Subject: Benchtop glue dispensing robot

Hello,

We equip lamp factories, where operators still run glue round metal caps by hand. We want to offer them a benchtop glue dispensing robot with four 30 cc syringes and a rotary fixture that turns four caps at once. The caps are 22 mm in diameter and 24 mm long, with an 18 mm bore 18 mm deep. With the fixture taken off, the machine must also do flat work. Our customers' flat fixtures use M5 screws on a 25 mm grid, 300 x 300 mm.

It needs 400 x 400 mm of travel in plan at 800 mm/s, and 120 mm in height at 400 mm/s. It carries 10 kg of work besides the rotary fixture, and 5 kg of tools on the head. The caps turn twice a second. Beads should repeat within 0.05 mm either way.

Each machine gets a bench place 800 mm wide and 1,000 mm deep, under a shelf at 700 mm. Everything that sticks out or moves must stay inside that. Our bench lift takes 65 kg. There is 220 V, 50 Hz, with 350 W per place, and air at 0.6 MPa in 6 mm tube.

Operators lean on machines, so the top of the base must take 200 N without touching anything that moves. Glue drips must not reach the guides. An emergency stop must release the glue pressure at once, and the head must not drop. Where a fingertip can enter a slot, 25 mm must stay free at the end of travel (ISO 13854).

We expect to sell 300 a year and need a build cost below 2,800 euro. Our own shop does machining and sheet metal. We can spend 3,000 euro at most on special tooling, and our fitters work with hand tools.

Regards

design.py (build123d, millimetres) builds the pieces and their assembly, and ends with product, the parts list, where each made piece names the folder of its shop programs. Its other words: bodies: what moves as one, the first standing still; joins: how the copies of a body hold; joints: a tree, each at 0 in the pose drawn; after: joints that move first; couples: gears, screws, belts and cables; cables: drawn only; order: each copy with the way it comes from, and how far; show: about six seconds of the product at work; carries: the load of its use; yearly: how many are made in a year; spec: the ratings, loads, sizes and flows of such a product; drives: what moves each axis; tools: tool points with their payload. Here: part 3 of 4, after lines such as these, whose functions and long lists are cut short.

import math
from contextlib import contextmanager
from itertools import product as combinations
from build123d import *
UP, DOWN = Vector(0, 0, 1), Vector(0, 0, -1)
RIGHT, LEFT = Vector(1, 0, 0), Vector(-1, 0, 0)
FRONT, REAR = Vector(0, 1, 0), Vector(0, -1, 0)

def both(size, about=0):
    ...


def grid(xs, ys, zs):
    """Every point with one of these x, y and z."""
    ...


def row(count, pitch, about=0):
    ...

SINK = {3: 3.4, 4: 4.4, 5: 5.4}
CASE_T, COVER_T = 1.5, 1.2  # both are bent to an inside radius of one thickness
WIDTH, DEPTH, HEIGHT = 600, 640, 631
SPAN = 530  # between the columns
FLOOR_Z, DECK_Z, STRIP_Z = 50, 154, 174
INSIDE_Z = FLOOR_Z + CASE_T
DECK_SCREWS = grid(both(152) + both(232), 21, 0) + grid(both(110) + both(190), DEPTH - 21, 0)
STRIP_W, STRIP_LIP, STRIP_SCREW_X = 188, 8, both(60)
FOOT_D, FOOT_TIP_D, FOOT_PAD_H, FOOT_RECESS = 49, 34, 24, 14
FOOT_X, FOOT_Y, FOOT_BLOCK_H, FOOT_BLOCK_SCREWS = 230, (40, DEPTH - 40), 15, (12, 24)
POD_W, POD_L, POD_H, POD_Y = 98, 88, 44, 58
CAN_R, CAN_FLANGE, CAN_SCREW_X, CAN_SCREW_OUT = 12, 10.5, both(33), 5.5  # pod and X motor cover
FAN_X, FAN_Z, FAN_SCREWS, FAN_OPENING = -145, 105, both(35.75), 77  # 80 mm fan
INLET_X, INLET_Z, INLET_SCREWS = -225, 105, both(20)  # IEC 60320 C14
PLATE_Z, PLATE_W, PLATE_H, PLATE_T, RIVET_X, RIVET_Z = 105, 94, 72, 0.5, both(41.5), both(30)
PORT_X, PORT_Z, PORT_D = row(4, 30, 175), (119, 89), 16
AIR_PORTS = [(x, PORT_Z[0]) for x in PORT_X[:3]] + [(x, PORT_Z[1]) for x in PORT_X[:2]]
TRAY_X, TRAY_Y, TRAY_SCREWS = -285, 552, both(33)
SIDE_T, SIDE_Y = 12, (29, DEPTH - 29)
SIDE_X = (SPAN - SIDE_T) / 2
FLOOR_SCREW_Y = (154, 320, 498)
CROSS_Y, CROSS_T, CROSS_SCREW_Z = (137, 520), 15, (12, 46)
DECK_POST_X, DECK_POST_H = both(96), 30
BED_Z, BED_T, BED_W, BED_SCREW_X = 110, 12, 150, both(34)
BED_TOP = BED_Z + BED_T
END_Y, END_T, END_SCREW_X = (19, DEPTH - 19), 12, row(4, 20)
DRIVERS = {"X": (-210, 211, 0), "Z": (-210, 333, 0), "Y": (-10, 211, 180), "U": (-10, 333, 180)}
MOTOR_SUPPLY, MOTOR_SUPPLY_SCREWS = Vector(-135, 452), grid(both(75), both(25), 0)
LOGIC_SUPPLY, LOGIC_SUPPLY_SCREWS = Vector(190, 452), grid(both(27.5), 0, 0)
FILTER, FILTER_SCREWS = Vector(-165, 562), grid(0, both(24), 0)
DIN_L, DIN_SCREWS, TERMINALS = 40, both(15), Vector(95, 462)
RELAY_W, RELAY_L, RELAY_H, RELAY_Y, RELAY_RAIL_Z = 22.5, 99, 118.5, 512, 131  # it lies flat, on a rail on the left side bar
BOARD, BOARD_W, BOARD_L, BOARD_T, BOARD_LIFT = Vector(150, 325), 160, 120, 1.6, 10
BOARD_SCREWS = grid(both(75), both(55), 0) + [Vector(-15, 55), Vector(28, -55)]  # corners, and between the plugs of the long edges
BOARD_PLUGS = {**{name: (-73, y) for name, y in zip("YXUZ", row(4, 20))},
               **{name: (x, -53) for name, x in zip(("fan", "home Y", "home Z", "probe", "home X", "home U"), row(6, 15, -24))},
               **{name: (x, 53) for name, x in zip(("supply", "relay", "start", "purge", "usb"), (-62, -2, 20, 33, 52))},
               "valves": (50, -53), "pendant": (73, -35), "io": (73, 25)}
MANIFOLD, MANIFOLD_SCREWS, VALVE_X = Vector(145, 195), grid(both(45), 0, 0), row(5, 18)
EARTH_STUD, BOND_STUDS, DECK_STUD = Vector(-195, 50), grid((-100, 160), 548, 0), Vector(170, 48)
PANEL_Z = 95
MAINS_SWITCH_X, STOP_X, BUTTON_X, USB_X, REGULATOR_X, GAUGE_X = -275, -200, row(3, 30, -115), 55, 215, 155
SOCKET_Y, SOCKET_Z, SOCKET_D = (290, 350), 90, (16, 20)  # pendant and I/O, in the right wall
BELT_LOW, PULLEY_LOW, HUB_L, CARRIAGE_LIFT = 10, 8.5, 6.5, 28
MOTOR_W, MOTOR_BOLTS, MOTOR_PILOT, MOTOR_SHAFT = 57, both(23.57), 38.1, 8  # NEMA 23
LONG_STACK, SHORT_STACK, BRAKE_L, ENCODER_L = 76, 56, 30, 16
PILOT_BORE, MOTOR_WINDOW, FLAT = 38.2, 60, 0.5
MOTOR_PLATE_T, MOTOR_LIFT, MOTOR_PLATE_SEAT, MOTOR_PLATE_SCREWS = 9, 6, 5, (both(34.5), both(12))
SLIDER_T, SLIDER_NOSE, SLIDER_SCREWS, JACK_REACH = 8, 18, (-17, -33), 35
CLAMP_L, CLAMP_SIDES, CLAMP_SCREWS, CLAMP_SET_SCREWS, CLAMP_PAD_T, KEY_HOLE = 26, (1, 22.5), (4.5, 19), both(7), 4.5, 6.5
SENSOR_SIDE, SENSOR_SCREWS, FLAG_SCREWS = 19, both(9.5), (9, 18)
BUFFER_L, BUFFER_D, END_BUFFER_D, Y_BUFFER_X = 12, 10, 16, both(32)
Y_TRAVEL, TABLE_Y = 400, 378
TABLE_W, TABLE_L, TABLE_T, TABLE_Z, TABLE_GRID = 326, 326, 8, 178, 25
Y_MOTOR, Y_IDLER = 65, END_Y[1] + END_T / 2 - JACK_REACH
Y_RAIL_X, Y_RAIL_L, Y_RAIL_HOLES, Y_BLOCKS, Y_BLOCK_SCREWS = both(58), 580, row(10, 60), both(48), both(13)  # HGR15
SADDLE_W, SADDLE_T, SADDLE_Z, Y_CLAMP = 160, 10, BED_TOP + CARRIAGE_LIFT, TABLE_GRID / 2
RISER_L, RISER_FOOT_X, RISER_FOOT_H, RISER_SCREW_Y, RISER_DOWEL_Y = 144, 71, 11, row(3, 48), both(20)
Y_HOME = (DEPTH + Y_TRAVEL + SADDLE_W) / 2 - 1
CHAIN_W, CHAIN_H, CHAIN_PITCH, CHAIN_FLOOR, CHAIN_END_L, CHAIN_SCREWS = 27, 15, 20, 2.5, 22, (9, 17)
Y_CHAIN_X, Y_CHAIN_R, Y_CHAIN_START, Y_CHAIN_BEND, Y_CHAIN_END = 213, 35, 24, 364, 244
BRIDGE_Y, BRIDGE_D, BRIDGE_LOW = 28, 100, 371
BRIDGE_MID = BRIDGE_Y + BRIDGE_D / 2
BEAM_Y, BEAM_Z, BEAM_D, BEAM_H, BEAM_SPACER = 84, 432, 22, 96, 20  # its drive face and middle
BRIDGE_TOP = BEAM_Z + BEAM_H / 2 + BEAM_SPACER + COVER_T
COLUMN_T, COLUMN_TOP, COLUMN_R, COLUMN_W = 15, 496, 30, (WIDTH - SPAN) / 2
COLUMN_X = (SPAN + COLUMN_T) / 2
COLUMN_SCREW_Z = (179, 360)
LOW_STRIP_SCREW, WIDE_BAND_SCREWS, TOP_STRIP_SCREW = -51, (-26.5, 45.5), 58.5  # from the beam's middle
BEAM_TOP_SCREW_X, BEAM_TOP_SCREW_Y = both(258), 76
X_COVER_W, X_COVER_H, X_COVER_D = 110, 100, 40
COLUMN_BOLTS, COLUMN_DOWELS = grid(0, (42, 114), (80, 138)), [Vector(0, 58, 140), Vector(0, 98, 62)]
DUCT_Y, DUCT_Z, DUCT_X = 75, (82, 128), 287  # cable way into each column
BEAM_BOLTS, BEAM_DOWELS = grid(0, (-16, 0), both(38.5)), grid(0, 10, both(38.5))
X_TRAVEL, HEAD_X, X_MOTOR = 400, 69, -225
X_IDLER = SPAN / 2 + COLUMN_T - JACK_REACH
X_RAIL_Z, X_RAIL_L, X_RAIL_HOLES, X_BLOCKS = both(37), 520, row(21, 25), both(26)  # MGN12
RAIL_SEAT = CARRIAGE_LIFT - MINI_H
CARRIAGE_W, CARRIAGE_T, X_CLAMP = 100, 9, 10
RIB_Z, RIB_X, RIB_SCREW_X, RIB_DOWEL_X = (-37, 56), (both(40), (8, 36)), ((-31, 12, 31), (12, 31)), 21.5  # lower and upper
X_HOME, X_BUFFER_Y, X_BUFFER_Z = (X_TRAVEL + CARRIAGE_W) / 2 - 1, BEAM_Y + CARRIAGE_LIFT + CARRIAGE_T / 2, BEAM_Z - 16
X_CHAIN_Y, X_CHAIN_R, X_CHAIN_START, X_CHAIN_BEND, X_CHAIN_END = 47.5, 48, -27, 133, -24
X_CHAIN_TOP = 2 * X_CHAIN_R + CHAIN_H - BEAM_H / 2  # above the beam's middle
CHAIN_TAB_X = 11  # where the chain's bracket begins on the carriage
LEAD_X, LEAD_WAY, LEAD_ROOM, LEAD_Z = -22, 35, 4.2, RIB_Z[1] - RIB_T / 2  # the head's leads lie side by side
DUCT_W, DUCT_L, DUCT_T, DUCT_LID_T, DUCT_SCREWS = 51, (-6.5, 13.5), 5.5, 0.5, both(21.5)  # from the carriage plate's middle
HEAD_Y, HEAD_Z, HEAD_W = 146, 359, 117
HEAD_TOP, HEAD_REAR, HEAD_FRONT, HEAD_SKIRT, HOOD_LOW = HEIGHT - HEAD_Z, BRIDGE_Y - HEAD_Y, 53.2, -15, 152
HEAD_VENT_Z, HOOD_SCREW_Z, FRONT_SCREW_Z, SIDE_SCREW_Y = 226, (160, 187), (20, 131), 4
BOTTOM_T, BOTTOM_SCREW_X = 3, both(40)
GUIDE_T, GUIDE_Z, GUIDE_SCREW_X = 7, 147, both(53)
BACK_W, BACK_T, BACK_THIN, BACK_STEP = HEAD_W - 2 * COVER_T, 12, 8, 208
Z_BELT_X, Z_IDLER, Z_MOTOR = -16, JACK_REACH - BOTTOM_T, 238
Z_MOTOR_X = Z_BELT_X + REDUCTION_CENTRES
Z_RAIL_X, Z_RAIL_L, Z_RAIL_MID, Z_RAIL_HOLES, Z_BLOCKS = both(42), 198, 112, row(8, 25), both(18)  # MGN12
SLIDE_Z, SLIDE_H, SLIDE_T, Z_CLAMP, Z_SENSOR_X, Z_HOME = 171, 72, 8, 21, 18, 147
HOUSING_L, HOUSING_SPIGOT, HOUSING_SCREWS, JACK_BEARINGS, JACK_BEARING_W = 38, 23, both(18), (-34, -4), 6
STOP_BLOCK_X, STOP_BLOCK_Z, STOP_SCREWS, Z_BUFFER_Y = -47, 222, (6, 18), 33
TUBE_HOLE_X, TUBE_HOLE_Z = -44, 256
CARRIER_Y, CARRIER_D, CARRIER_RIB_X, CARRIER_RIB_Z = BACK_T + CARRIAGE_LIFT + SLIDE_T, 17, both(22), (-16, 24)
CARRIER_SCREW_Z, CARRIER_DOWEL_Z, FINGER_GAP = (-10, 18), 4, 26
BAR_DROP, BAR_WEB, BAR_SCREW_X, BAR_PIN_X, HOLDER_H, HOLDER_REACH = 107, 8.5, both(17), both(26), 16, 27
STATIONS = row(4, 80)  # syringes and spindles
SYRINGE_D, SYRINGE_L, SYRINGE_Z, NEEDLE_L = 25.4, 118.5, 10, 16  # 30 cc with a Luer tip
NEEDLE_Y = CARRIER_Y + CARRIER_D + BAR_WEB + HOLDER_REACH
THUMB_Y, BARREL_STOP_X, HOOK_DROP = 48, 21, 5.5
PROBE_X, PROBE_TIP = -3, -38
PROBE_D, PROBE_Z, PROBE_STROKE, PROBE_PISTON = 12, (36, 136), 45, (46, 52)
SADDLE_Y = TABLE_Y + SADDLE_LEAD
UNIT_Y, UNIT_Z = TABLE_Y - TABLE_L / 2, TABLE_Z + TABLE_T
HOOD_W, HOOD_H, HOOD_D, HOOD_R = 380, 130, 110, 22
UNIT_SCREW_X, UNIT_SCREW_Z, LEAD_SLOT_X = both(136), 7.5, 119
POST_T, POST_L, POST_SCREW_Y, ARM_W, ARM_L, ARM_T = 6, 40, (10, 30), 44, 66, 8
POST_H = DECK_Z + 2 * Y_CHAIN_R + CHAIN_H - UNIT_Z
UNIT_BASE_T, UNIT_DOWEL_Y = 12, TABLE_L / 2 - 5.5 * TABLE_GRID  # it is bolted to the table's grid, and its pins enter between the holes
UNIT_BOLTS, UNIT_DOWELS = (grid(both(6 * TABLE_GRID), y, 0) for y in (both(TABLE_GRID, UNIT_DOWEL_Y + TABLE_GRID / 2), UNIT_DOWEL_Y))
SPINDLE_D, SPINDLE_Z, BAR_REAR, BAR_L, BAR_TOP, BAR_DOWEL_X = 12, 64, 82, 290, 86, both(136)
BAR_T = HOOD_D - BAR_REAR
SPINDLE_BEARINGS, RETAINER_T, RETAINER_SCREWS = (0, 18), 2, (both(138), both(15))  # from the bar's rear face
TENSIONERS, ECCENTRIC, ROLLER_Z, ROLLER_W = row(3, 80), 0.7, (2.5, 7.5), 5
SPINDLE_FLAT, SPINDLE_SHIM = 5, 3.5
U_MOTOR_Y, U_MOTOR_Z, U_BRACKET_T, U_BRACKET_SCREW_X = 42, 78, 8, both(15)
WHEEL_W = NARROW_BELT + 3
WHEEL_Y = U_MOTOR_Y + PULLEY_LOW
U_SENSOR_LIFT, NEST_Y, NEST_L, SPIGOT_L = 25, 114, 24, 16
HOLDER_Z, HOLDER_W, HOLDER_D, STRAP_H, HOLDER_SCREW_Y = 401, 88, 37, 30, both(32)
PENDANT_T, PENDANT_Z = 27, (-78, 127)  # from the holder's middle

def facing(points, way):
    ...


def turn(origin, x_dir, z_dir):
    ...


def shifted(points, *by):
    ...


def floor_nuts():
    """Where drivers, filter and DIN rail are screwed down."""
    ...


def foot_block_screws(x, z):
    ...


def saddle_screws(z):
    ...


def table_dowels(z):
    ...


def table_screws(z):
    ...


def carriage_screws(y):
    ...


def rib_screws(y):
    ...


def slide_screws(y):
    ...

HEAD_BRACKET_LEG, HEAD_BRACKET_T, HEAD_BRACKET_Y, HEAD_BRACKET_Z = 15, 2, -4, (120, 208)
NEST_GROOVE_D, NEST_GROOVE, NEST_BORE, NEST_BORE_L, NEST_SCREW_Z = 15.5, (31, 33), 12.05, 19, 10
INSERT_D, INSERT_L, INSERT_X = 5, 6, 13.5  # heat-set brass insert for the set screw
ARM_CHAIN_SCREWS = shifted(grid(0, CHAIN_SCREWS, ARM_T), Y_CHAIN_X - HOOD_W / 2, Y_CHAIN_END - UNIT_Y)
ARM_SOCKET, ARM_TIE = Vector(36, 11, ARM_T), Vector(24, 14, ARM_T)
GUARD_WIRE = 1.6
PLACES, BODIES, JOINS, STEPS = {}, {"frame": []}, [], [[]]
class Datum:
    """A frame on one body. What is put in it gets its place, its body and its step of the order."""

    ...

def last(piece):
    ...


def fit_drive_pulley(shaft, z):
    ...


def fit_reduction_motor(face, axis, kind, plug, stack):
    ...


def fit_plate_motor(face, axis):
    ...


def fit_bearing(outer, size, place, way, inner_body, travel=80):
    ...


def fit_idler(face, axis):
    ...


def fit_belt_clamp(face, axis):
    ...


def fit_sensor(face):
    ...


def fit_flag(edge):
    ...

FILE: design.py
def fit_can(wall_face, name, wall, face, height, depth):
    with wall_face.group(name, UP):
        wall_face.put(wall)
        wall_face.put(face, [UP * (depth - COVER_T)], UP, (last(wall), "weld"))  # TIG, dressed flush
    wall_face.drive("Cover screw", grid(CAN_SCREW_X, both(height / 2 + CAN_SCREW_OUT), COVER_T), UP)


BASE = Datum(Location())
FLOOR = BASE.at(Pos(Z=INSIDE_Z))
REAR_WALL = BASE.at(turn((0, 0, 0), RIGHT, REAR))
Y_FACE = BASE.at(turn((0, 0, BED_TOP), FRONT, UP))
SADDLE = BASE.at(Pos(0, SADDLE_Y, SADDLE_Z), "table")
UNIT = BASE.at(Pos(0, UNIT_Y, UNIT_Z), "table")
BEAM = BASE.at(Pos(0, BEAM_Y, BEAM_Z))
X_FACE = BEAM.at(turn((0, 0, 0), RIGHT, FRONT))
CARRIAGE = BEAM.at(Pos(HEAD_X, CARRIAGE_LIFT), "head")
HEAD = BASE.at(Pos(HEAD_X, HEAD_Y, HEAD_Z), "head")
Z_FACE = HEAD.at(turn((Z_BELT_X, BACK_T, 0), DOWN, FRONT))
SLIDE = HEAD.at(Pos(Z=SLIDE_Z), "slide")
SHELL = "Base shell-1"


def fit_base():
    under = DOWN * CASE_T
    FLOOR.put("Base shell", [under])
    for screws, inward in ((DECK_SCREWS[:4], 40), (DECK_SCREWS[4:], -40)):
        BASE.put("Clinch nut M4", facing(shifted(screws, 0, 0, DECK_Z - 2 * CASE_T), DOWN), join=(SHELL, "press"), path=[[0, 0, -10], [0, inward, 0], [0, 0, 60]])
    FLOOR.drive("Clinch nut M4", shifted(floor_nuts(), under), DOWN, (SHELL, "press"))
    FLOOR.put("Standoff M3x10", shifted(BOARD_SCREWS, BOARD + under), DOWN, (SHELL, "press"))
    FLOOR.put("Earth stud", shifted([EARTH_STUD, *BOND_STUDS], under), DOWN, (SHELL, "press"))
    REAR_WALL.drive("Clinch nut M3", shifted(grid(INLET_SCREWS, 0, -CASE_T), INLET_X, INLET_Z), DOWN, (SHELL, "press"))
    REAR_WALL.put("Rating plate", [Vector(0, PLATE_Z)], UP)
    REAR_WALL.drive("Rivet", shifted(grid(RIVET_X, RIVET_Z, PLATE_T), 0, PLATE_Z), UP)
    REAR_WALL.put("Warning label", [Vector(INLET_X + 1.5, 73)], UP, (SHELL, "glue"))
    REAR_WALL.put("Mains inlet", [Vector(INLET_X, INLET_Z)], UP)
    REAR_WALL.drive("Pan screw M3x8", shifted(grid(INLET_SCREWS, 0, 3), INLET_X, INLET_Z), UP)
    REAR_WALL.put("Fan", [Vector(FAN_X, FAN_Z, -CASE_T)], DOWN)
    REAR_WALL.put("Fan guard", [Vector(FAN_X, FAN_Z)], UP)
    REAR_WALL.drive("Pan screw M4x35", shifted(grid(FAN_SCREWS, FAN_SCREWS, GUARD_WIRE), FAN_X, FAN_Z), UP)
    REAR_WALL.drive("Nut M4", shifted(grid(FAN_SCREWS, FAN_SCREWS, -CASE_T - 25), FAN_X, FAN_Z), DOWN)
    REAR_WALL.drive("Air fitting", [(x, z, 0) for x, z in AIR_PORTS], UP)
    for x, z in AIR_PORTS[::-1]:
        REAR_WALL.drive("Fitting nut", [(x, z, -CASE_T)], DOWN)
    REAR_WALL.put("Port grommet", [Vector(PORT_X[3], PORT_Z[0])], UP)
    REAR_WALL.put("Port plug", [Vector(x, PORT_Z[1]) for x in PORT_X[2:]], UP)
    with BASE.group("base frame", UP):
        FLOOR.put("Cross member", grid(0, CROSS_Y, 0))
        for way in (LEFT, RIGHT):
            FLOOR.put("Side bar", [way * SIDE_X], way)
            FLOOR.drive("Screw M5x20", grid(way.X * SPAN / 2, CROSS_Y, CROSS_SCREW_Z), way)
            FLOOR.put("Foot block", [turn((way.X * FOOT_X, y, FOOT_BLOCK_H / 2), way, UP * way.X * end) for y, end in zip(FOOT_Y, (1, -1))], -way)
            FLOOR.drive("Screw M5x45", foot_block_screws(way.X * (FOOT_X - 12), FOOT_BLOCK_H / 2), -way)
    BASE.drive("Button screw M4x10", grid(both(SIDE_X), FLOOR_SCREW_Y, FLOOR_Z), DOWN)
    BASE.put("Foot", grid(both(FOOT_X), FOOT_Y, FOOT_PAD_H), DOWN)
    BASE.put("Foot pad", grid(both(FOOT_X), FOOT_Y, 0), DOWN)
    BASE.drive("Screw M8x50", grid(both(FOOT_X), FOOT_Y, FOOT_RECESS), DOWN, travel=80)


def fit_electrics():
    under, panel = DOWN * CASE_T, BASE.at(turn((0, DEPTH, PANEL_Z), RIGHT, FRONT))
    for stud, tails in zip((EARTH_STUD, *BOND_STUDS), ((FRONT,), (LEFT, RIGHT, FRONT), (LEFT, RIGHT))):
        for k, tail in enumerate(tails):
            FLOOR.put("Earth lug", [turn(stud + UP * 0.8 * k, tail.cross(UP), UP)], UP)
        FLOOR.drive("Nut M4", [stud + UP * 0.8 * len(tails)], UP)
    for axis, (x, y, angle) in DRIVERS.items():
        FLOOR.put("Spindle driver" if axis == "U" else "Stepper driver", [Pos(x, y) * Rot(Z=angle)], UP)
    FLOOR.put("Mains filter", [FILTER], UP)
    FLOOR.put("DIN rail", [TERMINALS], UP)
    FLOOR.drive("Screw M4x10", shifted(floor_nuts()[:8], 0, 0, 4), UP)
    FLOOR.drive("Button screw M4x6", shifted(floor_nuts()[8:], 0, 0, 1), UP)
    FLOOR.put("Terminal block", [TERMINALS], UP, ("DIN rail-1", "snap"))
    FLOOR.put("Motor supply", [MOTOR_SUPPLY], UP)
    FLOOR.drive("Button screw M4x6", shifted(MOTOR_SUPPLY_SCREWS, MOTOR_SUPPLY + under), DOWN)
    rail = BASE.at(turn((SIDE_T - SPAN / 2, RELAY_Y, RELAY_RAIL_Z), UP, RIGHT))
    rail.put("DIN rail", way=UP)
    rail.drive("Button screw M4x10", grid(DIN_SCREWS, 0, 1), UP)
    rail.put("Stop relay", [RIGHT * (BED_Z + RELAY_W / 2 - RELAY_RAIL_Z)], UP, ("DIN rail-2", "snap"))
    FLOOR.put("Logic supply", [Pos(LOGIC_SUPPLY) * Rot(Z=180)], UP)
    FLOOR.drive("Button screw M3x6", shifted(LOGIC_SUPPLY_SCREWS, LOGIC_SUPPLY + under), DOWN)
    FLOOR.put("Valve manifold", [MANIFOLD], UP)
    FLOOR.drive("Button screw M4x10", shifted(MANIFOLD_SCREWS, MANIFOLD + under), DOWN)
    FLOOR.put("Controller board", [BOARD + under + UP * BOARD_LIFT], UP)
    FLOOR.drive("Pan screw M3x8", shifted(BOARD_SCREWS, BOARD + under + UP * (BOARD_LIFT + BOARD_T)), UP)
    panel.put("Regulator", [RIGHT * REGULATOR_X], path=[[0, -45, 0], [0, 0, 36], [0, -40, 0], [0, 0, 100]])
    panel.drive("Panel nut M30", [RIGHT * REGULATOR_X], UP)
    panel.put("Mains switch", [RIGHT * MAINS_SWITCH_X], UP, (SHELL, "snap"))
    for piece, xs, its_nut in (("Stop button", STOP_X, "Panel nut M22"), ("Push button", BUTTON_X, "Panel nut M16"),
                               ("USB socket", USB_X, "Panel nut M22"), ("Pressure gauge", GAUGE_X, "Panel nut M40")):
        panel.drive(piece, grid(xs, 0, 0), UP)
        panel.drive(its_nut, grid(xs, 0, -CASE_T), DOWN, travel=42)
    for piece, y, d in zip(("Round socket", "Signal socket"), SOCKET_Y, SOCKET_D):
        BASE.drive(piece, [(WIDTH / 2, y, SOCKET_Z)], RIGHT)
        BASE.drive(f"Panel nut M{d}", [(WIDTH / 2 - CASE_T, y, SOCKET_Z)], LEFT, travel=20)


def fit_y_axis():
    with BASE.group("y drive", UP):
        BASE.put("Bed", [UP * BED_Z])
        fit_plate_motor(Y_FACE.at(Pos(X=Y_MOTOR)), "y")
        fit_idler(Y_FACE.at(Pos(X=Y_IDLER)), "y")
        Y_FACE.put("Y belt", [Vector(Y_MOTOR, 0, BELT_LOW)], in_place="wound")
        fit_belt_clamp(Y_FACE.at(Pos(X=SADDLE_Y + Y_CLAMP), "table"), "y")
        fit_sensor(Y_FACE.at(Pos(Y_HOME, -SENSOR_SIDE)))
        Y_FACE.put("Y rail", grid(DEPTH / 2, Y_RAIL_X, 0), UP)
        Y_FACE.drive("Screw M4x16", shifted(grid(Y_RAIL_HOLES, Y_RAIL_X, 9.7), DEPTH / 2, 0), UP)
        for y in Y_BLOCKS:
            Y_FACE.at(body="table").put("Y block", grid(SADDLE_Y + y, Y_RAIL_X, 0), RIGHT, travel=400)
        BASE.put("End block", grid(0, END_Y, BED_TOP), UP)
        BASE.drive("Screw M5x20", grid(END_SCREW_X, END_Y, BED_Z), DOWN)
        for y, way in zip(END_Y, (FRONT, REAR)):
            BASE.drive("End buffer", grid(Y_BUFFER_X, y + way.Y * END_T / 2, SADDLE_Z + SADDLE_T / 2), way, travel=20)
        Y_FACE.drive("Screw M4x22", [(Y_IDLER + JACK_REACH, 0, SLIDER_T / 2)], RIGHT)
    BASE.drive("Screw M5x16", grid(BED_SCREW_X, CROSS_Y, BED_TOP - SINK[5]), UP)
    with BASE.group("saddle", UP):
        SADDLE.put("Saddle")
        SADDLE.drive("Dowel 5x16", grid(both(RISER_FOOT_X), RISER_DOWEL_Y, SADDLE_T - 8), UP, ("Saddle-1", "press"))
        fit_flag(Y_FACE.at(Pos(SADDLE_Y + SADDLE_W / 2, -SENSOR_SIDE, CARRIAGE_LIFT), "table"))
    SADDLE.drive("Screw M4x10", saddle_screws(SADDLE_T - SINK[4]), UP)
    SADDLE.drive("Screw M3x10", grid([-u for u in CLAMP_SCREWS], Y_CLAMP, SADDLE_T - SINK[3]), UP)
    BASE.drive("Spacer M4x30", grid(DECK_POST_X, CROSS_Y, BED_Z), UP)  # props under the decks' free edges
    BASE.drive("Buffer", grid(DECK_POST_X, CROSS_Y, BED_Z + DECK_POST_H), UP)
    fit_can(BASE.at(turn((0, POD_Y, FLOOR_Z), RIGHT, DOWN)), "pod", "Pod wall", "Pod floor", POD_L, POD_H)

def fit_bridge():
    with BASE.group("bridge", UP, 300):
        BEAM.put("Beam")
        fit_plate_motor(X_FACE.at(Pos(X=X_MOTOR)), "x")
        fit_idler(X_FACE.at(Pos(X=X_IDLER)), "x")
        X_FACE.put("X belt", [Vector(X_MOTOR, 0, BELT_LOW)], in_place="wound")
        fit_belt_clamp(X_FACE.at(Pos(X=HEAD_X + X_CLAMP), "head"), "x")
        fit_sensor(X_FACE.at(Pos(X_HOME, -SENSOR_SIDE)))
        X_FACE.put("X rail", grid(0, X_RAIL_Z, RAIL_SEAT), UP)
        X_FACE.drive("Screw M3x8", grid(X_RAIL_HOLES, X_RAIL_Z, RAIL_SEAT + 3.5), UP)
        for x in X_BLOCKS:
            X_FACE.at(body="head").put("X block", grid(HEAD_X + x, X_RAIL_Z, RAIL_SEAT), RIGHT, travel=300)
        BASE.put("X chain fixed", [Vector(X_CHAIN_BEND, X_CHAIN_Y, BEAM_Z - BEAM_H / 2)], UP, unit=("X chain moving", "head"), travel=150)
        BASE.drive("Sunk screw M3x8", shifted(grid(CHAIN_SCREWS, X_CHAIN_Y, BEAM_Z - BEAM_H / 2 + CHAIN_FLOOR), X_CHAIN_START, 0), UP)
        with BASE.group("carriage", FRONT):
            CARRIAGE.put("X carriage")
            fit_flag(X_FACE.at(Pos(HEAD_X + CARRIAGE_W / 2, -SENSOR_SIDE, CARRIAGE_LIFT), "head"))
        CARRIAGE.drive("Screw M3x12", carriage_screws(CARRIAGE_T), FRONT)
        CARRIAGE.drive("Screw M3x12", grid(X_CLAMP, CARRIAGE_T, [-u for u in CLAMP_SCREWS]), FRONT)
        duct = CARRIAGE.at(Pos(LEAD_X, CARRIAGE_T / 2, LEAD_Z))
        duct.put("Lead duct", way=UP)
        duct.put("Duct lid", [UP * DUCT_T], UP)
        duct.drive("Screw M3x12", grid(DUCT_SCREWS, 0, DUCT_T + DUCT_LID_T), UP)
        bracket = BASE.at(Pos(HEAD_X + X_CHAIN_END, 0, BEAM_Z + X_CHAIN_TOP), "head")
        bracket.put("X chain bracket", [FRONT * X_CHAIN_Y], UP)
        CARRIAGE.drive("Button screw M3x8", shifted(grid(CHAIN_SCREWS, CARRIAGE_T / 2, X_CHAIN_TOP + 2), CHAIN_TAB_X, 0), UP)
        bracket.drive("Button screw M3x5", grid(CHAIN_SCREWS, X_CHAIN_Y, 2), UP)
        BASE.drive("Spacer M4x20", grid(BEAM_TOP_SCREW_X, BEAM_TOP_SCREW_Y, BEAM_Z + BEAM_H / 2), UP)
        for way in (LEFT, RIGHT):
            BEAM.drive("Dowel 5x16", shifted(BEAM_DOWELS, way * (SPAN / 2 - 7)), way, ("Beam-1", "press"))
            BASE.put("Column", [Vector(way.X * COLUMN_X, BRIDGE_MID, FLOOR_Z)], way)
            BEAM.drive("Screw M6x30", shifted(BEAM_BOLTS, way * (SPAN / 2 + COLUMN_T)), way)
            BASE.drive("End buffer", [(way.X * SPAN / 2, X_BUFFER_Y, X_BUFFER_Z)], -way)
        X_FACE.drive("Screw M4x22", [(X_IDLER + JACK_REACH, 0, SLIDER_T / 2)], RIGHT)
    for k, way in enumerate((LEFT, RIGHT), 1):
        BASE.drive("Screw M8x25", shifted(COLUMN_BOLTS, way * (SPAN / 2 + COLUMN_T)), way)
        BASE.drive("Dowel 6x24", shifted(COLUMN_DOWELS, way * (SPAN / 2 + COLUMN_T - 24)), way, (f"Side bar-{k}", "press"))
    BASE.put("Left column cover", [Vector(-SPAN / 2, BRIDGE_MID, FLOOR_Z)], LEFT)
    with BASE.group("right cover", RIGHT):
        BASE.put("Right column cover", [Vector(SPAN / 2, BRIDGE_MID, FLOOR_Z)])
        BASE.drive("Clinch nut M3", shifted(grid(WIDTH / 2 - COVER_T, HOLDER_SCREW_Y, HOLDER_Z), 0, BRIDGE_MID), LEFT, ("Right column cover-1", "press"))
    BASE.drive("Pan screw M4x8", grid(both(COLUMN_X), BRIDGE_Y, COLUMN_SCREW_Z), REAR)
    BASE.drive("Button screw M4x6", grid(both(COLUMN_X), BRIDGE_Y + BRIDGE_D, COLUMN_SCREW_Z[0]), FRONT)
    BASE.put("Beam cover", [Vector(0, BRIDGE_Y, BEAM_Z)], REAR, travel=150)
    BASE.drive("Pan screw M4x8", grid(BEAM_TOP_SCREW_X, BEAM_TOP_SCREW_Y, BRIDGE_TOP), UP)
    fit_can(BASE.at(turn((X_MOTOR, BRIDGE_Y, BEAM_Z), RIGHT, REAR)), "x motor cover", "X cover wall", "X cover face", X_COVER_H, X_COVER_D)
    front = BASE.at(Pos(0, BRIDGE_Y + BRIDGE_D, BEAM_Z))
    for strip, zs in (("Beam low strip", LOW_STRIP_SCREW), ("Beam top strip", TOP_STRIP_SCREW), ("Wide band", WIDE_BAND_SCREWS)):
        front.put(strip, way=FRONT)
        front.drive("Pan screw M4x8", grid(both(COLUMN_X), COVER_T, zs), FRONT)


def fit_z_axis():
    ribs, underside = HEAD.at(Pos(Z=BEAM_Z - HEAD_Z)), BACK_T + CARRIAGE_LIFT
    with HEAD.group("back plate", FRONT):
        HEAD.put("Back plate")
        ribs.drive("Dowel 3x12", grid(RIB_DOWEL_X, 6, RIB_Z), REAR, ("Back plate-1", "press"))
    ribs.drive("Screw M3x16", rib_screws(BACK_T - SINK[3]), FRONT)
    HEAD.put("Lead guide", [UP * GUIDE_Z], UP, travel=150)
    HEAD.drive("Pan screw M3x12", grid(GUIDE_SCREW_X, -GUIDE_T, GUIDE_Z), REAR)
    # Jackshaft and motor
    housing = HEAD.at(turn((Z_BELT_X, 0, Z_MOTOR), RIGHT, FRONT))
    shaft = housing.at(Rot(Z=-90), "jackshaft")
    with housing.group("jackshaft unit", DOWN, 80):
        housing.put("Jackshaft housing")
        rear = fit_bearing(housing, 698, UP * JACK_BEARINGS[0], UP, shaft.body)
        housing.put("Jackshaft outer spacer", [UP * (JACK_BEARINGS[0] + JACK_BEARING_W)], UP)
        shaft.put("Jackshaft", way=DOWN)
        shaft.put("Jackshaft inner spacer", [UP * (JACK_BEARINGS[0] + JACK_BEARING_W)], UP)
        front = fit_bearing(housing, 698, UP * JACK_BEARINGS[1], UP, shaft.body)
        JOINS.extend([inner, "Jackshaft-1", "press"] for _, inner in (rear, front))
    housing.drive("Screw M5x40", grid(0, HOUSING_SCREWS, SINK[5] - HOUSING_L), DOWN)
    shaft.put("Jackshaft collar", [UP * 2], UP)
    shaft.put("Jackshaft wheel", [UP * PULLEY_LOW], UP)
    shaft.drive("Set screw M4x8", [(MOTOR_SHAFT / 2 - FLAT + 8, 0, PULLEY_LOW + WHEEL_W / 2)], RIGHT)
    housing.put("Reduction belt", [UP * BELT_LOW], in_place="wound")
    fit_drive_pulley(shaft, PULLEY_LOW + WHEEL_W)
    motor = HEAD.at(turn((Z_MOTOR_X, 0, Z_MOTOR), DOWN, FRONT))
    with motor.group("z motor unit", DOWN, 60):
        fit_reduction_motor(motor, "z", "Brake motor", "Motor plug", SHORT_STACK)
    motor.drive("Screw M4x16", grid(MOTOR_BOLTS, MOTOR_BOLTS, BACK_THIN), UP)
    # Lift belt, rails and slide
    fit_idler(Z_FACE.at(Pos(X=-Z_IDLER)), "z")
    Z_FACE.put("Z belt", [Vector(-Z_MOTOR, 0, BELT_LOW)], in_place="wound")
    fit_belt_clamp(Z_FACE.at(Pos(X=-SLIDE_Z - Z_CLAMP) * Rot(Z=180), "slide"), "z")
    fit_sensor(Z_FACE.at(Pos(-Z_HOME, Z_BELT_X - Z_SENSOR_X)))
    HEAD.put("Z rail", [turn((x, BACK_T, Z_RAIL_MID), DOWN, FRONT) for x in Z_RAIL_X], FRONT)
    HEAD.drive("Screw M3x8", shifted(grid(Z_RAIL_X, BACK_T + 3.5, Z_RAIL_HOLES), 0, 0, Z_RAIL_MID), FRONT)
    for z in Z_BLOCKS[::-1]:
        SLIDE.put("Z block", [turn((x, BACK_T, z), DOWN, FRONT) for x in Z_RAIL_X], path=[[0, 0, -SLIDE_Z - z - 8], [0, 80, 0]])
    with HEAD.group("slide", FRONT):
        SLIDE.put("Z slide", [FRONT * underside])
        SLIDE.drive("Dowel 3x12", grid(CARRIER_RIB_X, CARRIER_Y - 6, CARRIER_DOWEL_Z), FRONT, ("Z slide-1", "press"))
        fit_flag(SLIDE.at(turn((Z_SENSOR_X, underside, -SLIDE_H / 2), DOWN, FRONT)))
    SLIDE.drive("Screw M3x20", slide_screws(CARRIER_Y - 6), FRONT)
    SLIDE.drive("Screw M3x12", grid([Z_BELT_X + u for u in CLAMP_SCREWS], CARRIER_Y, Z_CLAMP), FRONT)
    with HEAD.group("upper stop", FRONT):
        HEAD.put("Stop block", [Vector(STOP_BLOCK_X, BACK_THIN, STOP_BLOCK_Z)])
        HEAD.drive("Buffer", [(STOP_BLOCK_X, Z_BUFFER_Y, STOP_BLOCK_Z)], DOWN)
    HEAD.drive("Screw M4x16", shifted(grid(STOP_BLOCK_X, 0, STOP_SCREWS), 0, 0, STOP_BLOCK_Z), REAR)
    with HEAD.group("lower stop", DOWN, 60):
        HEAD.put("Bottom plate")
        HEAD.drive("Buffer", [(BOTTOM_SCREW_X[0], Z_BUFFER_Y, 0)], UP)
    HEAD.drive("Button screw M4x10", grid(BOTTOM_SCREW_X, BACK_T / 2, -BOTTOM_T), DOWN)
    Z_FACE.drive("Screw M4x22", [(BOTTOM_T, 0, SLIDER_T / 2)], RIGHT)
    # Covers
    HEAD.put("Head hood", way=UP, travel=150)
    HEAD.put("Head front cover", way=FRONT, travel=100)
    HEAD.drive("Head grommet", [(TUBE_HOLE_X, HEAD_FRONT, TUBE_HOLE_Z)], FRONT)
    HEAD.put("Head bracket", [Vector(-HEAD_W / 2, HEAD_BRACKET_Y)], LEFT)
    HEAD.drive("Button screw M3x8", grid(-HEAD_W / 2 - HEAD_BRACKET_T, SIDE_SCREW_Y, HOOD_SCREW_Z + FRONT_SCREW_Z[1:]), LEFT)
    HEAD.drive("Button screw M3x6", grid(-HEAD_W / 2, SIDE_SCREW_Y, FRONT_SCREW_Z[0]), LEFT)
    HEAD.put("Head wing", [Vector(HEAD_W / 2, HEAD_BRACKET_Y)], RIGHT)
    HEAD.drive("Button screw M3x8", grid(HEAD_W / 2 + COVER_T, SIDE_SCREW_Y, HOOD_SCREW_Z + FRONT_SCREW_Z[1:]), RIGHT)
    HEAD.drive("Button screw M3x6", grid(HEAD_W / 2, SIDE_SCREW_Y, FRONT_SCREW_Z[0]), RIGHT)


def fit_table():
    riser, top = SADDLE.at(Pos(Z=SADDLE_T)), BASE.at(Pos(0, TABLE_Y, TABLE_Z), "table")
    for k, (angle, point) in enumerate(zip((0, 180), table_dowels(-9)), 1):
        with riser.group(f"pinned riser {k}", UP, 80):
            riser.put("Riser", [Rot(Z=angle)])
            top.drive("Dowel 6x16", [point], UP, (last("Riser"), "press"))
    riser.drive("Screw M4x16", grid(both(RISER_FOOT_X), RISER_SCREW_Y, RISER_FOOT_H - SINK[4]), UP)
    with BASE.group("strip", UP):
        BASE.put("Cover strip", [UP * STRIP_Z])
        BASE.put("Strip stiffener", [UP * (STRIP_Z - CASE_T)], DOWN, ("Cover strip-1", "weld"))
    BASE.drive("Button screw M4x10", grid(STRIP_SCREW_X, END_Y, STRIP_Z), UP)
    top.put("Table", way=UP)
    top.drive("Screw M5x12", table_screws(TABLE_T - SINK[5]), UP)


def fit_spindle_row(bar, bores):
    spindles, wheel = [bore.at(body=f"spindle {k}") for k, bore in enumerate(bores, 1)], WHEEL_Y - BAR_REAR
    bar.put("Bearing bar")
    UNIT.drive("Dowel 6x16", grid(BAR_DOWEL_X, BAR_REAR + BAR_T / 2, UNIT_BASE_T + 7), DOWN, ("Bearing bar-1", "press"))
    for bore, spindle in zip(bores, spindles):
        _, inner = fit_bearing(bore, 6001, UP * SPINDLE_BEARINGS[1], DOWN, spindle.body)
        spindle.put("Spindle", way=UP, travel=120)
        JOINS.append([inner, last("Spindle"), "press"])
        bore.put("Bearing spacer", [UP * 8], DOWN)
        spindle.put("Bearing inner spacer", [UP * 8], DOWN)
        fit_bearing(bore, 6001, UP * SPINDLE_BEARINGS[0], DOWN, spindle.body)
    bar.put("Bearing retainer", way=REAR)
    bar.drive("Screw M3x8", grid(RETAINER_SCREWS[0], -RETAINER_T, RETAINER_SCREWS[1]), REAR)
    for spindle in spindles:
        spindle.put("Spindle shim", [DOWN * SPINDLE_SHIM], DOWN)
        spindle.put("Spindle pulley", [DOWN * (SPINDLE_SHIM + WHEEL_W)], DOWN)
        spindle.drive("Set screw M4x5", [(SPINDLE_FLAT + 5, 0, -SPINDLE_SHIM - WHEEL_W / 2)], RIGHT)
    UNIT.put("Spindle belt", [turn((0, BAR_REAR - SPINDLE_SHIM - 1.5, SPINDLE_Z), RIGHT, REAR)], in_place="wound")
    for k, x in enumerate(TENSIONERS, 1):
        post = bar.at(turn((x, -RETAINER_T, 0), RIGHT, REAR))
        with post.group(f"tensioner {k} unit", UP, 60):
            post.put("Tensioner post")
            for z in ROLLER_Z[::-1]:
                fit_bearing(post.at(body=f"tensioner {k}"), 688, UP * z, DOWN, "table")
            post.put("Roller shim", way=DOWN)
        bar.drive("Screw M4x35", [(x + ECCENTRIC, BAR_T - SINK[4], 0)], FRONT)
    for k, spindle in enumerate(spindles, 1):
        indexed = k == len(spindles)
        spindle.put("Spindle wheel" if k == 2 else "Spindle spacer", [UP * wheel], DOWN)
        if indexed:
            spindle.put("Index disc", [UP * (wheel - 1)], DOWN)
        spindle.drive("Locknut M12", [UP * (wheel - indexed)], DOWN)
        if k == 2:
            spindle.drive("Set screw M4x8", [(SPINDLE_FLAT + 8, 0, wheel + WHEEL_W / 2)], RIGHT)


def fit_rotary_unit():
    bar = UNIT.at(Pos(0, BAR_REAR, SPINDLE_Z))
    bores = [bar.at(turn((x, 0, 0), UP, FRONT)) for x in STATIONS]
    with UNIT.group("rotary unit", UP, 40):
        UNIT.put("Rotary base")
        UNIT.drive("Dowel 6x16", shifted(UNIT_DOWELS, 0, 0, 9), DOWN, ("Rotary base-1", "press"))
        sensor = UNIT.at(Pos(STATIONS[-1], WHEEL_Y - 0.5, UNIT_BASE_T))
        sensor.drive("Spacer M3x25", grid(SENSOR_SCREWS, 0, 0), UP)
        fit_sensor(sensor.at(Pos(Z=U_SENSOR_LIFT)))
        with UNIT.group("spindle row", UP):
            fit_spindle_row(bar, bores)
        UNIT.drive("Screw M5x16", grid(STATIONS, BAR_REAR + BAR_T / 2, SINK[5]), DOWN)
        motor = UNIT.at(turn((0, U_MOTOR_Y, U_MOTOR_Z), DOWN, FRONT))
        UNIT.put("Reduction belt", [turn((STATIONS[1], U_MOTOR_Y + BELT_LOW, SPINDLE_Z), (-STATIONS[1], 0, U_MOTOR_Z - SPINDLE_Z), FRONT)], in_place="wound")
        with UNIT.group("u motor unit", REAR, 80):
            fit_reduction_motor(motor, "u", "Spindle motor", "Spindle motor plug", LONG_STACK)
            UNIT.put("U motor bracket", [Vector(0, U_MOTOR_Y, U_MOTOR_Z)], FRONT)
            motor.drive("Screw M4x10", grid(MOTOR_BOLTS, MOTOR_BOLTS, U_BRACKET_T - SINK[4]), UP)
        UNIT.drive("Screw M4x16", grid(U_BRACKET_SCREW_X, U_MOTOR_Y + U_BRACKET_T / 2, SINK[4]), DOWN)
    UNIT.drive("Screw M5x20", shifted(UNIT_BOLTS, 0, 0, UNIT_BASE_T), UP)
    for k, bore in enumerate(bores, 1):
        nest = bore.at(Pos(Z=NEST_Y - BAR_REAR), f"spindle {k}")
        with nest.group(f"nest {k}", UP, 80):
            nest.put("Nest")
            nest.drive("Insert M4x6", [(INSERT_X, 0, NEST_SCREW_Z)], RIGHT, (last("Nest"), "press"))
        nest.drive("Set screw M4x8", [(SPINDLE_FLAT + 8, 0, NEST_SCREW_Z)], RIGHT)
        nest.put("O-ring", [UP * sum(NEST_GROOVE) / 2], UP)
        nest.put("Workpiece", [UP * NEST_L], UP, (last("Nest"), "rests"))  # pushed on by hand and gripped by the O-ring


def fit_hood():
    with UNIT.group("hood", path=[[0, 0, 25], [0, -400, 0]]):  # TIG welded at the corners and dressed
        UNIT.put("Hood wrap")
        UNIT.put("Hood rear", way=REAR, join=("Hood wrap-1", "weld"))
        UNIT.put("Hood front", [FRONT * (HOOD_D - COVER_T)], FRONT, ("Hood wrap-1", "weld"))
        UNIT.put("Motor box", way=REAR, join=("Hood rear-1", "weld"))
    UNIT.put("Cable clip", [turn((UNIT_SCREW_X[1], 0, UNIT_SCREW_Z), RIGHT, REAR)], REAR)
    UNIT.drive("Pan screw M4x8", [(UNIT_SCREW_X[0], 0, UNIT_SCREW_Z), (UNIT_SCREW_X[1], -2, UNIT_SCREW_Z)], REAR)
    post = UNIT.at(Pos(X=HOOD_W / 2))
    post.put("Chain post", way=UP)
    post.drive("Screw M4x16", grid(POST_T, POST_SCREW_Y, UNIT_BASE_T / 2), RIGHT)


def fit_decks():
    """They slide in from the front when all leads are plugged and the machine has been tried open."""
    deck_z, arm = DECK_Z - CASE_T, UNIT.at(Pos(HOOD_W / 2, 0, POST_H))
    chain_screws = shifted(grid(0, CHAIN_SCREWS, 0), Y_CHAIN_X, Y_CHAIN_START)
    for name, way in (("Left deck", LEFT), ("Right deck", RIGHT)):
        stud = BASE.at(turn((way.X * DECK_STUD.X, DECK_STUD.Y, deck_z), way.cross(DOWN), DOWN))
        with BASE.group(name.lower(), path=[[0, TABLE_Y + TABLE_L / 2 + 4, 0], [way.X * 20, 0, 0], [0, 0, 60]]):
            BASE.put(name, [UP * deck_z])
            if way is RIGHT:
                BASE.drive("Clinch nut M3", shifted(chain_screws, 0, 0, deck_z), DOWN, (last(name), "press"))
            stud.put("Earth stud", [DOWN * CASE_T], DOWN, (last(name), "press"))
            stud.put("Earth lug", way=UP)
            stud.drive("Nut M4", [UP * 0.8], UP)
    BASE.drive("Button screw M4x6", shifted(DECK_SCREWS, 0, 0, DECK_Z), UP)
    BASE.put("Needle tray", [Vector(TRAY_X, TRAY_Y, DECK_Z)], UP)
    BASE.drive("Pan screw M3x8", shifted(grid(0, TRAY_SCREWS, 2), TRAY_X, TRAY_Y, DECK_Z), UP)
    BASE.put("Y chain fixed", [turn((Y_CHAIN_X, Y_CHAIN_BEND, DECK_Z), FRONT, UP)], unit=("Y chain moving", "table"), path=[[0, 0, 5], [0, DEPTH + 20, 0]])
    BASE.drive("Sunk screw M3x8", shifted(chain_screws, 0, 0, DECK_Z + CHAIN_FLOOR), UP)
    with arm.group("chain arm", UP):
        arm.put("Chain arm")
        arm.put("Fixture socket", [ARM_SOCKET + DOWN * ARM_T], DOWN)
        arm.drive("Screw M3x12", [ARM_SOCKET + DOWN * (ARM_T + 4)], DOWN)
    arm.drive("Screw M3x12", grid(POST_T / 2, POST_SCREW_Y, ARM_T), UP)
    arm.drive("Button screw M3x8", shifted(ARM_CHAIN_SCREWS, 0, 0, -CHAIN_FLOOR), UP)
    arm.put("Cable tie", [RIGHT * ARM_TIE.X], join=("Chain arm-1", "tie"), in_place="tied")


def fit_tools():
    front = CARRIER_Y + CARRIER_D
    bar, tools = SLIDE.at(Pos(0, front, -BAR_DROP)), HEAD.at(Pos(0, NEEDLE_Y), "slide")
    outward = [RIGHT if x > 0 else LEFT for x in STATIONS]
    stops = [x + way.X * BARREL_STOP_X for x, way in zip(STATIONS, outward)]
    with HEAD.group("tool bar", FRONT):
        SLIDE.put("Tool carrier", [FRONT * CARRIER_Y])
        with HEAD.group("pinned bar", FRONT):
            bar.put("Tool bar")
            bar.drive("Dowel 4x16", grid(BAR_PIN_X, 8, 0), REAR, ("Tool bar-1", "press"))
        bar.drive("Screw M5x16", grid(BAR_SCREW_X, BAR_WEB, 0), FRONT)
        bar.put("Syringe clamp", [turn((x, BAR_WEB, 0), way, UP * way.X) for x, way in zip(STATIONS, outward)], FRONT)
        bar.drive("Screw M4x16", grid(STATIONS, 0, 0), REAR)
        tools.drive("Hex screw M5x70", grid(stops, 0, SYRINGE_Z + SYRINGE_L - HOOK_DROP - 3.5), UP, travel=80)
        bar.drive("Thin nut M5", grid(stops, BAR_WEB + HOLDER_REACH, -HOLDER_H / 2), DOWN)
        bar.put("Probe holder", [Vector(PROBE_X, BAR_WEB)], FRONT)
        bar.drive("Screw M4x20", [(PROBE_X, SINK[4] - 8, 0)], REAR)
    SLIDE.drive("Screw M3x25", grid(CARRIER_RIB_X, front, CARRIER_SCREW_Z), FRONT)
    tools.put("Height probe", [RIGHT * PROBE_X], UP, unit=("Probe stylus", "stylus"), travel=150)
    bar.drive("Set screw M4x8", [(PROBE_X, BAR_WEB + HOLDER_REACH + PROBE_D / 2 - 0.02 + 8, 0)], FRONT)
    for k, x in enumerate(STATIONS, 1):
        syringe = tools.at(Pos(x, 0, SYRINGE_Z))
        syringe.put("Syringe", way=UP, join=(f"Syringe clamp-{k}", "clamp"), travel=120)
        syringe.put("Piston", [UP * 70], UP, (last("Syringe"), "press"))
        syringe.put("Needle", way=DOWN, join=(last("Syringe"), "press"), travel=20)
        bayonet = {"at": list(syringe.location.position), "axis": [0, 0, 1], "angle": 90}
        syringe.put("Syringe adapter", [UP * SYRINGE_L], UP, (last("Syringe"), "press"), turn=bayonet)  # it is its O-ring that grips
    for x, way in zip(STATIONS, outward):
        bar.drive("Thumb screw", [(x + way.X * 11, BAR_WEB + THUMB_Y, 0)], way, travel=30)
    holder = BASE.at(Pos(WIDTH / 2, BRIDGE_MID, HOLDER_Z))
    holder.put("Pendant holder", way=RIGHT)
    holder.drive("Button screw M3x6", grid(CASE_T, HOLDER_SCREW_Y, 0), RIGHT)
    pendant = holder.at(Pos(X=3.5 + PENDANT_T / 2))
    with holder.group("pendant", UP):
        pendant.put("Pendant front", join=("Pendant holder-1", "rests"), unit=("Pendant back", "frame"))
        pendant.put("Pendant plug", [Vector(2, 0, PENDANT_Z[0])], DOWN)
    BASE.drive("Round plug", [(WIDTH / 2, SOCKET_Y[0], SOCKET_Z)], RIGHT, ("Round socket-1", "press"))  # held by its coupling nut


for fit in (fit_base, fit_electrics, fit_y_axis, fit_table, fit_rotary_unit, fit_bridge, fit_z_axis, fit_hood, fit_decks, fit_tools):
    fit()


# ======================================================================== Cables and air tubes
CABLES = []
BLACK, GREY, BLUE, EARTH = "black rubber", "#a9a9b2 plastic", "#5b9be0 plastic", "#8fbf2a plastic"
LIVE, NEUTRAL, RED, YELLOW = "#7a4a28 plastic", "#2a56c0 plastic", "red plastic", "yellow plastic"
TABS_Z = INSIDE_Z + 17  # terminals of the filter and the supplies
MOTOR_TABS, LOGIC_TABS = MOTOR_SUPPLY.X + 107.5, LOGIC_SUPPLY.X - 49.5
BEND = 3.6  # diameters
LOOP_Y = 225  # the loop before the head that gives tubes and probe lead their slack for Z


def path(body, corners, radius, off=(0, 0, 0)):
    """Points along a line with rounded corners. off is a place in a bundle, which turns with each right angle."""
    corners, off = [Vector(c) for c in corners], Vector(off)
    ways = [(b - a).normalized() for a, b in zip(corners, corners[1:])]
    marks = [(corners[0] + off, ways[0])]
    for corner, before, after in zip(corners[1:], ways, ways[1:]):
        reach = radius * math.tan(math.radians(before.get_angle(after)) / 2)
        marks.append((corner - before * reach + off, before))
        off -= (before + after) * off.dot(after)
        marks.append((corner + after * reach + off, after))
    marks.append((corners[-1] + off, ways[-1]))
    marks = [m for m, following in zip(marks, marks[1:]) if (following[0] - m[0]).length > 1] + marks[-1:]
    return [[body, [round(v, 2) for v in point], [round(v, 3) for v in way]] for point, way in marks]


def cable(d, finish, *runs):
    CABLES.append({"d": d, "finish": finish, "through": [mark for run in runs for mark in run]})


def wire(d, finish, *corners):
    cable(d, finish, path("frame", corners, BEND * d))


def from_board(plug, z):
    x, y, _ = BOARD + Vector(BOARD_PLUGS[plug])
    return [(x, y, FLOOR_Z + BOARD_LIFT + BOARD_T), (x, y, z)]


def from_driver(axis, terminal, reach):
    """Terminal -1 is the motor's, 0 the supply's and 1 that of step and direction."""
    x, y, angle = DRIVERS[axis]
    way = -1 if angle else 1
    return [(x + way * (50 + out), y + way * 32 * terminal, INSIDE_Z + 20) for out in (0, reach)]


def from_relay(x, way, reach):
    """Its plug-in terminals look to the front and to the rear."""
    return [Vector(x, RELAY_Y, BED_Z + RELAY_W / 2) + way * (RELAY_L / 2 + out) for out in (0, reach)]


def lay_earth():
    (left, y, _), (right, _, _), lug, deck = *BOND_STUDS, INSIDE_Z + 2.5, DECK_Z - 4
    wire(3, EARTH, (INLET_X, 28, INLET_Z + 7), (INLET_X, 44, INLET_Z + 7), (-175, 44, 85), (-170, 82, lug), (EARTH_STUD.X, 82, lug), (EARTH_STUD.X, EARTH_STUD.Y + 16, lug))
    wire(3, EARTH, (left - 16, y, lug), (FILTER.X + 25, y, lug + 2))
    wire(3, EARTH, (left + 16, y, lug), (-10, y, lug), (-10, 532, TABS_Z), (-10, 489, TABS_Z), (MOTOR_TABS, 489, TABS_Z))
    wire(3, EARTH, (right - 16, y, lug), (128, y, lug), (128, 532, TABS_Z), (128, 487, TABS_Z), (LOGIC_TABS, 487, TABS_Z))
    for side, end in ((-1, [(-230, 591, 142), (left, 591, 142), (left, 591, lug + 1), (left, y + 16, lug + 1)]),
                      (1, [(230, y, 142), (230, y, lug), (right + 16, y, lug)])):  # they slacken as the decks draw out
        wire(3, EARTH, (side * (DECK_STUD.X + 16), DECK_STUD.Y, deck), (side * 230, DECK_STUD.Y, deck), (side * 230, 100, 142), *end)


def lay_power():
    switch, filter_in, filter_out = DEPTH - 17.1, FILTER.X - 32, FILTER.X + 32
    wire(3, LIVE, (INLET_X - 7, 28, INLET_Z + 3), (INLET_X - 7, 70, INLET_Z + 3), (-246, 115, 125), (-246, 200, 125), (MAINS_SWITCH_X - 3, 260, PANEL_Z), (MAINS_SWITCH_X - 3, switch, PANEL_Z))
    wire(3, LIVE, (MAINS_SWITCH_X + 3, switch, PANEL_Z), (MAINS_SWITCH_X + 3, 557, PANEL_Z), (-235, 557, 90), (-215, 557, TABS_Z), (filter_in, 557, TABS_Z))
    wire(3, NEUTRAL, (INLET_X + 7, 28, INLET_Z + 3), (INLET_X + 7, 70, INLET_Z + 3), (-242, 115, 125), (-242, 400, 125), (-218, 450, 90), (-218, 534, 90), (-218, 567, TABS_Z), (filter_in, 567, TABS_Z))
    wire(5, BLACK, (filter_out, 568, TABS_Z), (120, 568, TABS_Z), (120, 478, TABS_Z), (LOGIC_TABS, 478, TABS_Z))
    wire(5, BLACK, (filter_out, 557, TABS_Z), (-108, 557, TABS_Z), from_relay(-108, FRONT, 20)[1], *from_relay(-152, FRONT, 20)[::-1])
    wire(5, BLACK, *from_relay(-152, REAR, 30), (-115, 432.5, 121), (-80, 432.5, 91), (10, 432.5, 91), (10, 478, TABS_Z), (MOTOR_TABS, 478, TABS_Z))
    wire(5, RED, (MOTOR_TABS, 410, TABS_Z), (TERMINALS.X, 410, TABS_Z), (TERMINALS.X, TERMINALS.Y - 30, TABS_Z))
    for axis, x, y, reach in zip("ZXYU", row(4, 6, TERMINALS.X), (422, 416, 410, 404), (18, 40, 42, 16)):
        end = from_driver(axis, 0, reach)[::-1]
        wire(4, RED, (x, TERMINALS.Y - 18, 87), (x, y, 87), (end[0][0], y, 87), (end[0][0], 380, 87), *end)
    terminal, bend = shifted([Vector(p) for p in from_driver("Z", 1, 14)], 0, 9)
    wire(2.5, RED, *from_relay(-165, REAR, 45), (bend.X, bend.Y, 100), bend, terminal)
    end = from_board("supply", 95)[::-1]
    wire(4, RED, (LOGIC_TABS, 420, TABS_Z), (122, 420, TABS_Z), (122, 400, 95), *end)


def lay_signals():
    for axis in DRIVERS:
        start, end = from_board(axis, 93), from_driver(axis, 1, 18)[::-1]
        x, y, _ = end[0]
        over = [(0, y + 26, 93), (x, y + 26, 93)] if DRIVERS[axis][2] else [(-100, y, 93)]
        wire(4, GREY, *start, (50, start[0][1], 93), *over, *end)
    for plug, x, y, end_y in (("start", BUTTON_X[0], 410, DEPTH - 28), ("purge", BUTTON_X[2], 414, DEPTH - 28), ("usb", USB_X, 418, DEPTH - 20)):
        start = from_board(plug, 102)
        wire(3, GREY, *start, (start[0][0], y, 102), (x, y, 102), (x, 492, 99), (x, 508, PANEL_Z), (x, end_y, PANEL_Z))
    start = from_board("relay", 100)
    wire(4, YELLOW, *start, (-100, *start[1][1:]), *from_relay(-180, REAR, 62.5)[::-1])
    wire(4, YELLOW, (STOP_X, DEPTH - 40, PANEL_Z), (STOP_X, 591, PANEL_Z), *from_relay(-195, FRONT, 10)[::-1])
    wire(3, YELLOW, (BUTTON_X[1], DEPTH - 28, PANEL_Z), (BUTTON_X[1], 598.5, PANEL_Z), *from_relay(-175, FRONT, 37)[::-1])
    for plug, y in zip(("pendant", "io"), SOCKET_Y):
        wire(4, GREY, *from_board(plug, SOCKET_Z), (WIDTH / 2 - 12, y, SOCKET_Z))
    start = from_board("valves", 106)
    wire(4, GREY, *start, *[(MANIFOLD.X + VALVE_X[-1], MANIFOLD.Y + y, 106) for y in (45, 30)])
    start = from_board("fan", 104)
    wire(3, BLACK, *start, (start[0][0], 158, 104), (-95, 158, 104), (FAN_X + 28, 158, 136), (FAN_X + 28, CASE_T + 25, 136))
    start = from_board("home Y", 104)
    wire(3, BLACK, *start, (SENSOR_SIDE + 11, 290, 104), (SENSOR_SIDE + 11, 440, 104), (SENSOR_SIDE + 11, 485, BED_TOP + 2), (SENSOR_SIDE + 11, 545, BED_TOP + 2),
         (SENSOR_SIDE, 570, BED_TOP + 2), (SENSOR_SIDE, Y_HOME - 13, BED_TOP + 2))
    start, z = from_board("home X", 120), BEAM_Z + SENSOR_SIDE
    wire(3, BLACK, *start, (start[0][0], 115, 120), (235, 86, 105), (DUCT_X, 86, 105), (DUCT_X, 94, 200), (DUCT_X, 94, 405), (DUCT_X + 2, BEAM_Y + 2, z), (X_HOME + 13, BEAM_Y + 2, z))


def lay_air():
    x, z = AIR_PORTS[2]
    wire(6, BLUE, (x, 14, z), (x, 40, z), (244, 120, 128), (244, 536, 128), (REGULATOR_X, 558, PANEL_Z), (REGULATOR_X, DEPTH - 56, PANEL_Z))
    x, z = MANIFOLD.X + 40, INSIDE_Z + 32
    wire(6, BLUE, (REGULATOR_X - 12, DEPTH - 48, PANEL_Z - 3), (REGULATOR_X - 12, 420, PANEL_Z - 3), (x, 300, PANEL_Z - 3), (x, 250, z), (x, MANIFOLD.Y + 28, z))
    wire(4, BLUE, (REGULATOR_X - 8, DEPTH - 48, PANEL_Z + 10), (REGULATOR_X - 8, 574, PANEL_Z + 10), (GAUGE_X, 574, PANEL_Z), (GAUGE_X, DEPTH - 36, PANEL_Z))
    for valve, (x, z) in zip(VALVE_X, sorted(AIR_PORTS[:2] + AIR_PORTS[3:])):  # exhausts, or vacuum for suck-back; the probe's valve vents inside
        low = (MANIFOLD.X + valve, 115, INSIDE_Z + 18)
        wire(6, BLUE, (low[0], MANIFOLD.Y - 28, low[2]), low, (x, 40, z), (x, 14, z))

def lay_head_leads():
    """Up the left column, through the X chain in two layers, then side by side through the duct and up the back plate"""
    low, high, radius = BEAM_Z - BEAM_H / 2 + CHAIN_H / 2, BEAM_Z + X_CHAIN_TOP - CHAIN_H / 2, 18
    on_head = lambda *points: shifted([Vector(p) for p in points], HEAD_X, HEAD_Y, HEAD_Z)
    flat, level, bend, above = -LEAD_ROOM / 2, BEAM_Z - HEAD_Z + LEAD_Z + DUCT_T - LEAD_ROOM / 2, 13.5, GUIDE_Z + 5
    lanes = [LEAD_X + x for x in (-15.3, -11.2, -7.1, -3, 1.1, 4.5, 7.9, 12, 15.5)]
    rows = [(dy, dz) for dy in row(4, 4.1, -1.4) for dz in both(2.1)] + [(8.2, 0)]

    def bundle(k, d, feeder):
        """Lead k from the base to the top of the lead guide."""
        (dy, dz), far = rows[k], X_CHAIN_BEND + X_CHAIN_R
        x, y, z = X_CHAIN_END - radius + dy, X_CHAIN_Y - HEAD_Y + dy, high - HEAD_Z + dz
        return [path("frame", [*feeder(dy, dz), (-200, DUCT_Y + dy, 100 + dz)], BEND * d),
                path("frame", [(-240, DUCT_Y, 100), (-DUCT_X, DUCT_Y, 100), (-DUCT_X, DUCT_Y, 160)], radius + 2, (0, dy, dz)),
                path("frame", [(-DUCT_X, X_CHAIN_Y, 300), (-DUCT_X, X_CHAIN_Y, low), (X_CHAIN_START, X_CHAIN_Y, low)], radius + 2, (dz, dy, 0)),
                path("frame", [(X_CHAIN_BEND, X_CHAIN_Y, low), (far, X_CHAIN_Y, low), (far, X_CHAIN_Y, high), (X_CHAIN_BEND, X_CHAIN_Y, high)], X_CHAIN_R, (0, dy, -dz)),
                path("head", on_head((X_CHAIN_END, y, z), (x, y, z), (x, X_CHAIN_Y - HEAD_Y + radius + 1, z)), radius - dy)[:-1],
                path("head", on_head((x, -78, z), (x, -71, z), (lanes[k], -43, level), (lanes[k], flat, level), (lanes[k], flat, above)), bend)]

    across = lambda x, y, z, dy, dz: [(x, y, z), (-60, y, z), (-165, DUCT_Y + dy, 100 + dz)]

    def from_valve(k):
        x, z = MANIFOLD.X + VALVE_X[k], INSIDE_Z + 32
        return lambda dy, dz: [(x, MANIFOLD.Y - 28, z), (x, 150, z), *across(x, 112 + dy, 91 + dz, dy, dz)]

    def from_input(plug, z):
        return lambda dy, dz: [*from_board(plug, z), (88, 240, z), *across(88, 122, z, dy, dz)]

    def over_the_top(k):
        dx, dz, drop = row(3, 4.1)[k // 2], rows[k][1], row(6, 7, PROBE_X)[k]
        return drop, [path("head", on_head((TUBE_HOLE_X + dx, -24 - dz, 215), (TUBE_HOLE_X + dx, -24 - dz, TUBE_HOLE_Z + dz), (TUBE_HOLE_X + dx, HEAD_FRONT + 6, TUBE_HOLE_Z + dz)), radius + dz),
                      path("head", on_head((drop, LOOP_Y - 75, TUBE_HOLE_Z + dz), (drop, LOOP_Y - 66, TUBE_HOLE_Z + dz)), radius)]

    for k, station in enumerate(STATIONS):
        (drop, runs), top = over_the_top(k), SYRINGE_Z + SYRINGE_L + 3.5
        cable(4, BLUE, *bundle(k, 4, from_valve(k)), *runs,
              path("slide", on_head((drop, LOOP_Y, 190), (drop, LOOP_Y, top), (station, NEEDLE_Y + 50, top), (station, NEEDLE_Y + 20, top)), 30))
    for k, d, colour, feeder, x in ((4, 4, BLUE, from_valve(4), PROBE_X - 2), (5, 2.5, GREY, from_input("probe", 86), PROBE_X + 2.5)):
        (drop, runs), top = over_the_top(k), PROBE_Z[1] + 26
        cable(d, colour, *bundle(k, d, feeder), *runs,
              path("slide", on_head((drop, LOOP_Y, 190), (drop, LOOP_Y, top), (x, NEEDLE_Y + 35, top), (x, NEEDLE_Y, top), (x, NEEDLE_Y, PROBE_Z[1])), 24))
    plug_z = Z_MOTOR - MOTOR_W / 2 - 4.25
    for k, side in ((6, -2.1), (7, 2.1)):  # phases and brake, encoder
        feeder = lambda dy, dz: [*shifted([Vector(p) for p in from_driver("Z", -1, 32 + side)], 0, side), (side - 128, 190, 72), (side - 128, DUCT_Y + dy, 100 + dz)]
        cable(4, BLACK, *bundle(k, 4, feeder),
              path("head", on_head((lanes[k], -5, 180), (lanes[k], -5, plug_z - side), (Z_MOTOR_X, -5, plug_z - side), (Z_MOTOR_X, 15 - SHORT_STACK, plug_z - side)), 16))
    cable(2.5, GREY, *bundle(8, 2.5, from_input("home Z", 90)),
          path("head", on_head((lanes[8], flat, 156), (lanes[8], flat, 161), (lanes[8], -12, 180), (Z_SENSOR_X, -12, 180), (Z_SENSOR_X, BACK_T + 2, 180), (Z_SENSOR_X, BACK_T + 2, Z_HOME + 13)), 9))
    plug_y, plug_z = BEAM_Y + MOTOR_LIFT + 15 - LONG_STACK, BEAM_Z - MOTOR_W / 2 - 4.25
    wire(6, BLACK, *from_driver("X", -1, 23), (-137, DUCT_Y - 12.5, 100), (-295, DUCT_Y - 12.5, 100), (-295, X_CHAIN_Y + 4, 300), (-295, X_CHAIN_Y + 4, plug_z), (X_MOTOR, X_CHAIN_Y + 4, plug_z), (X_MOTOR, plug_y, plug_z))
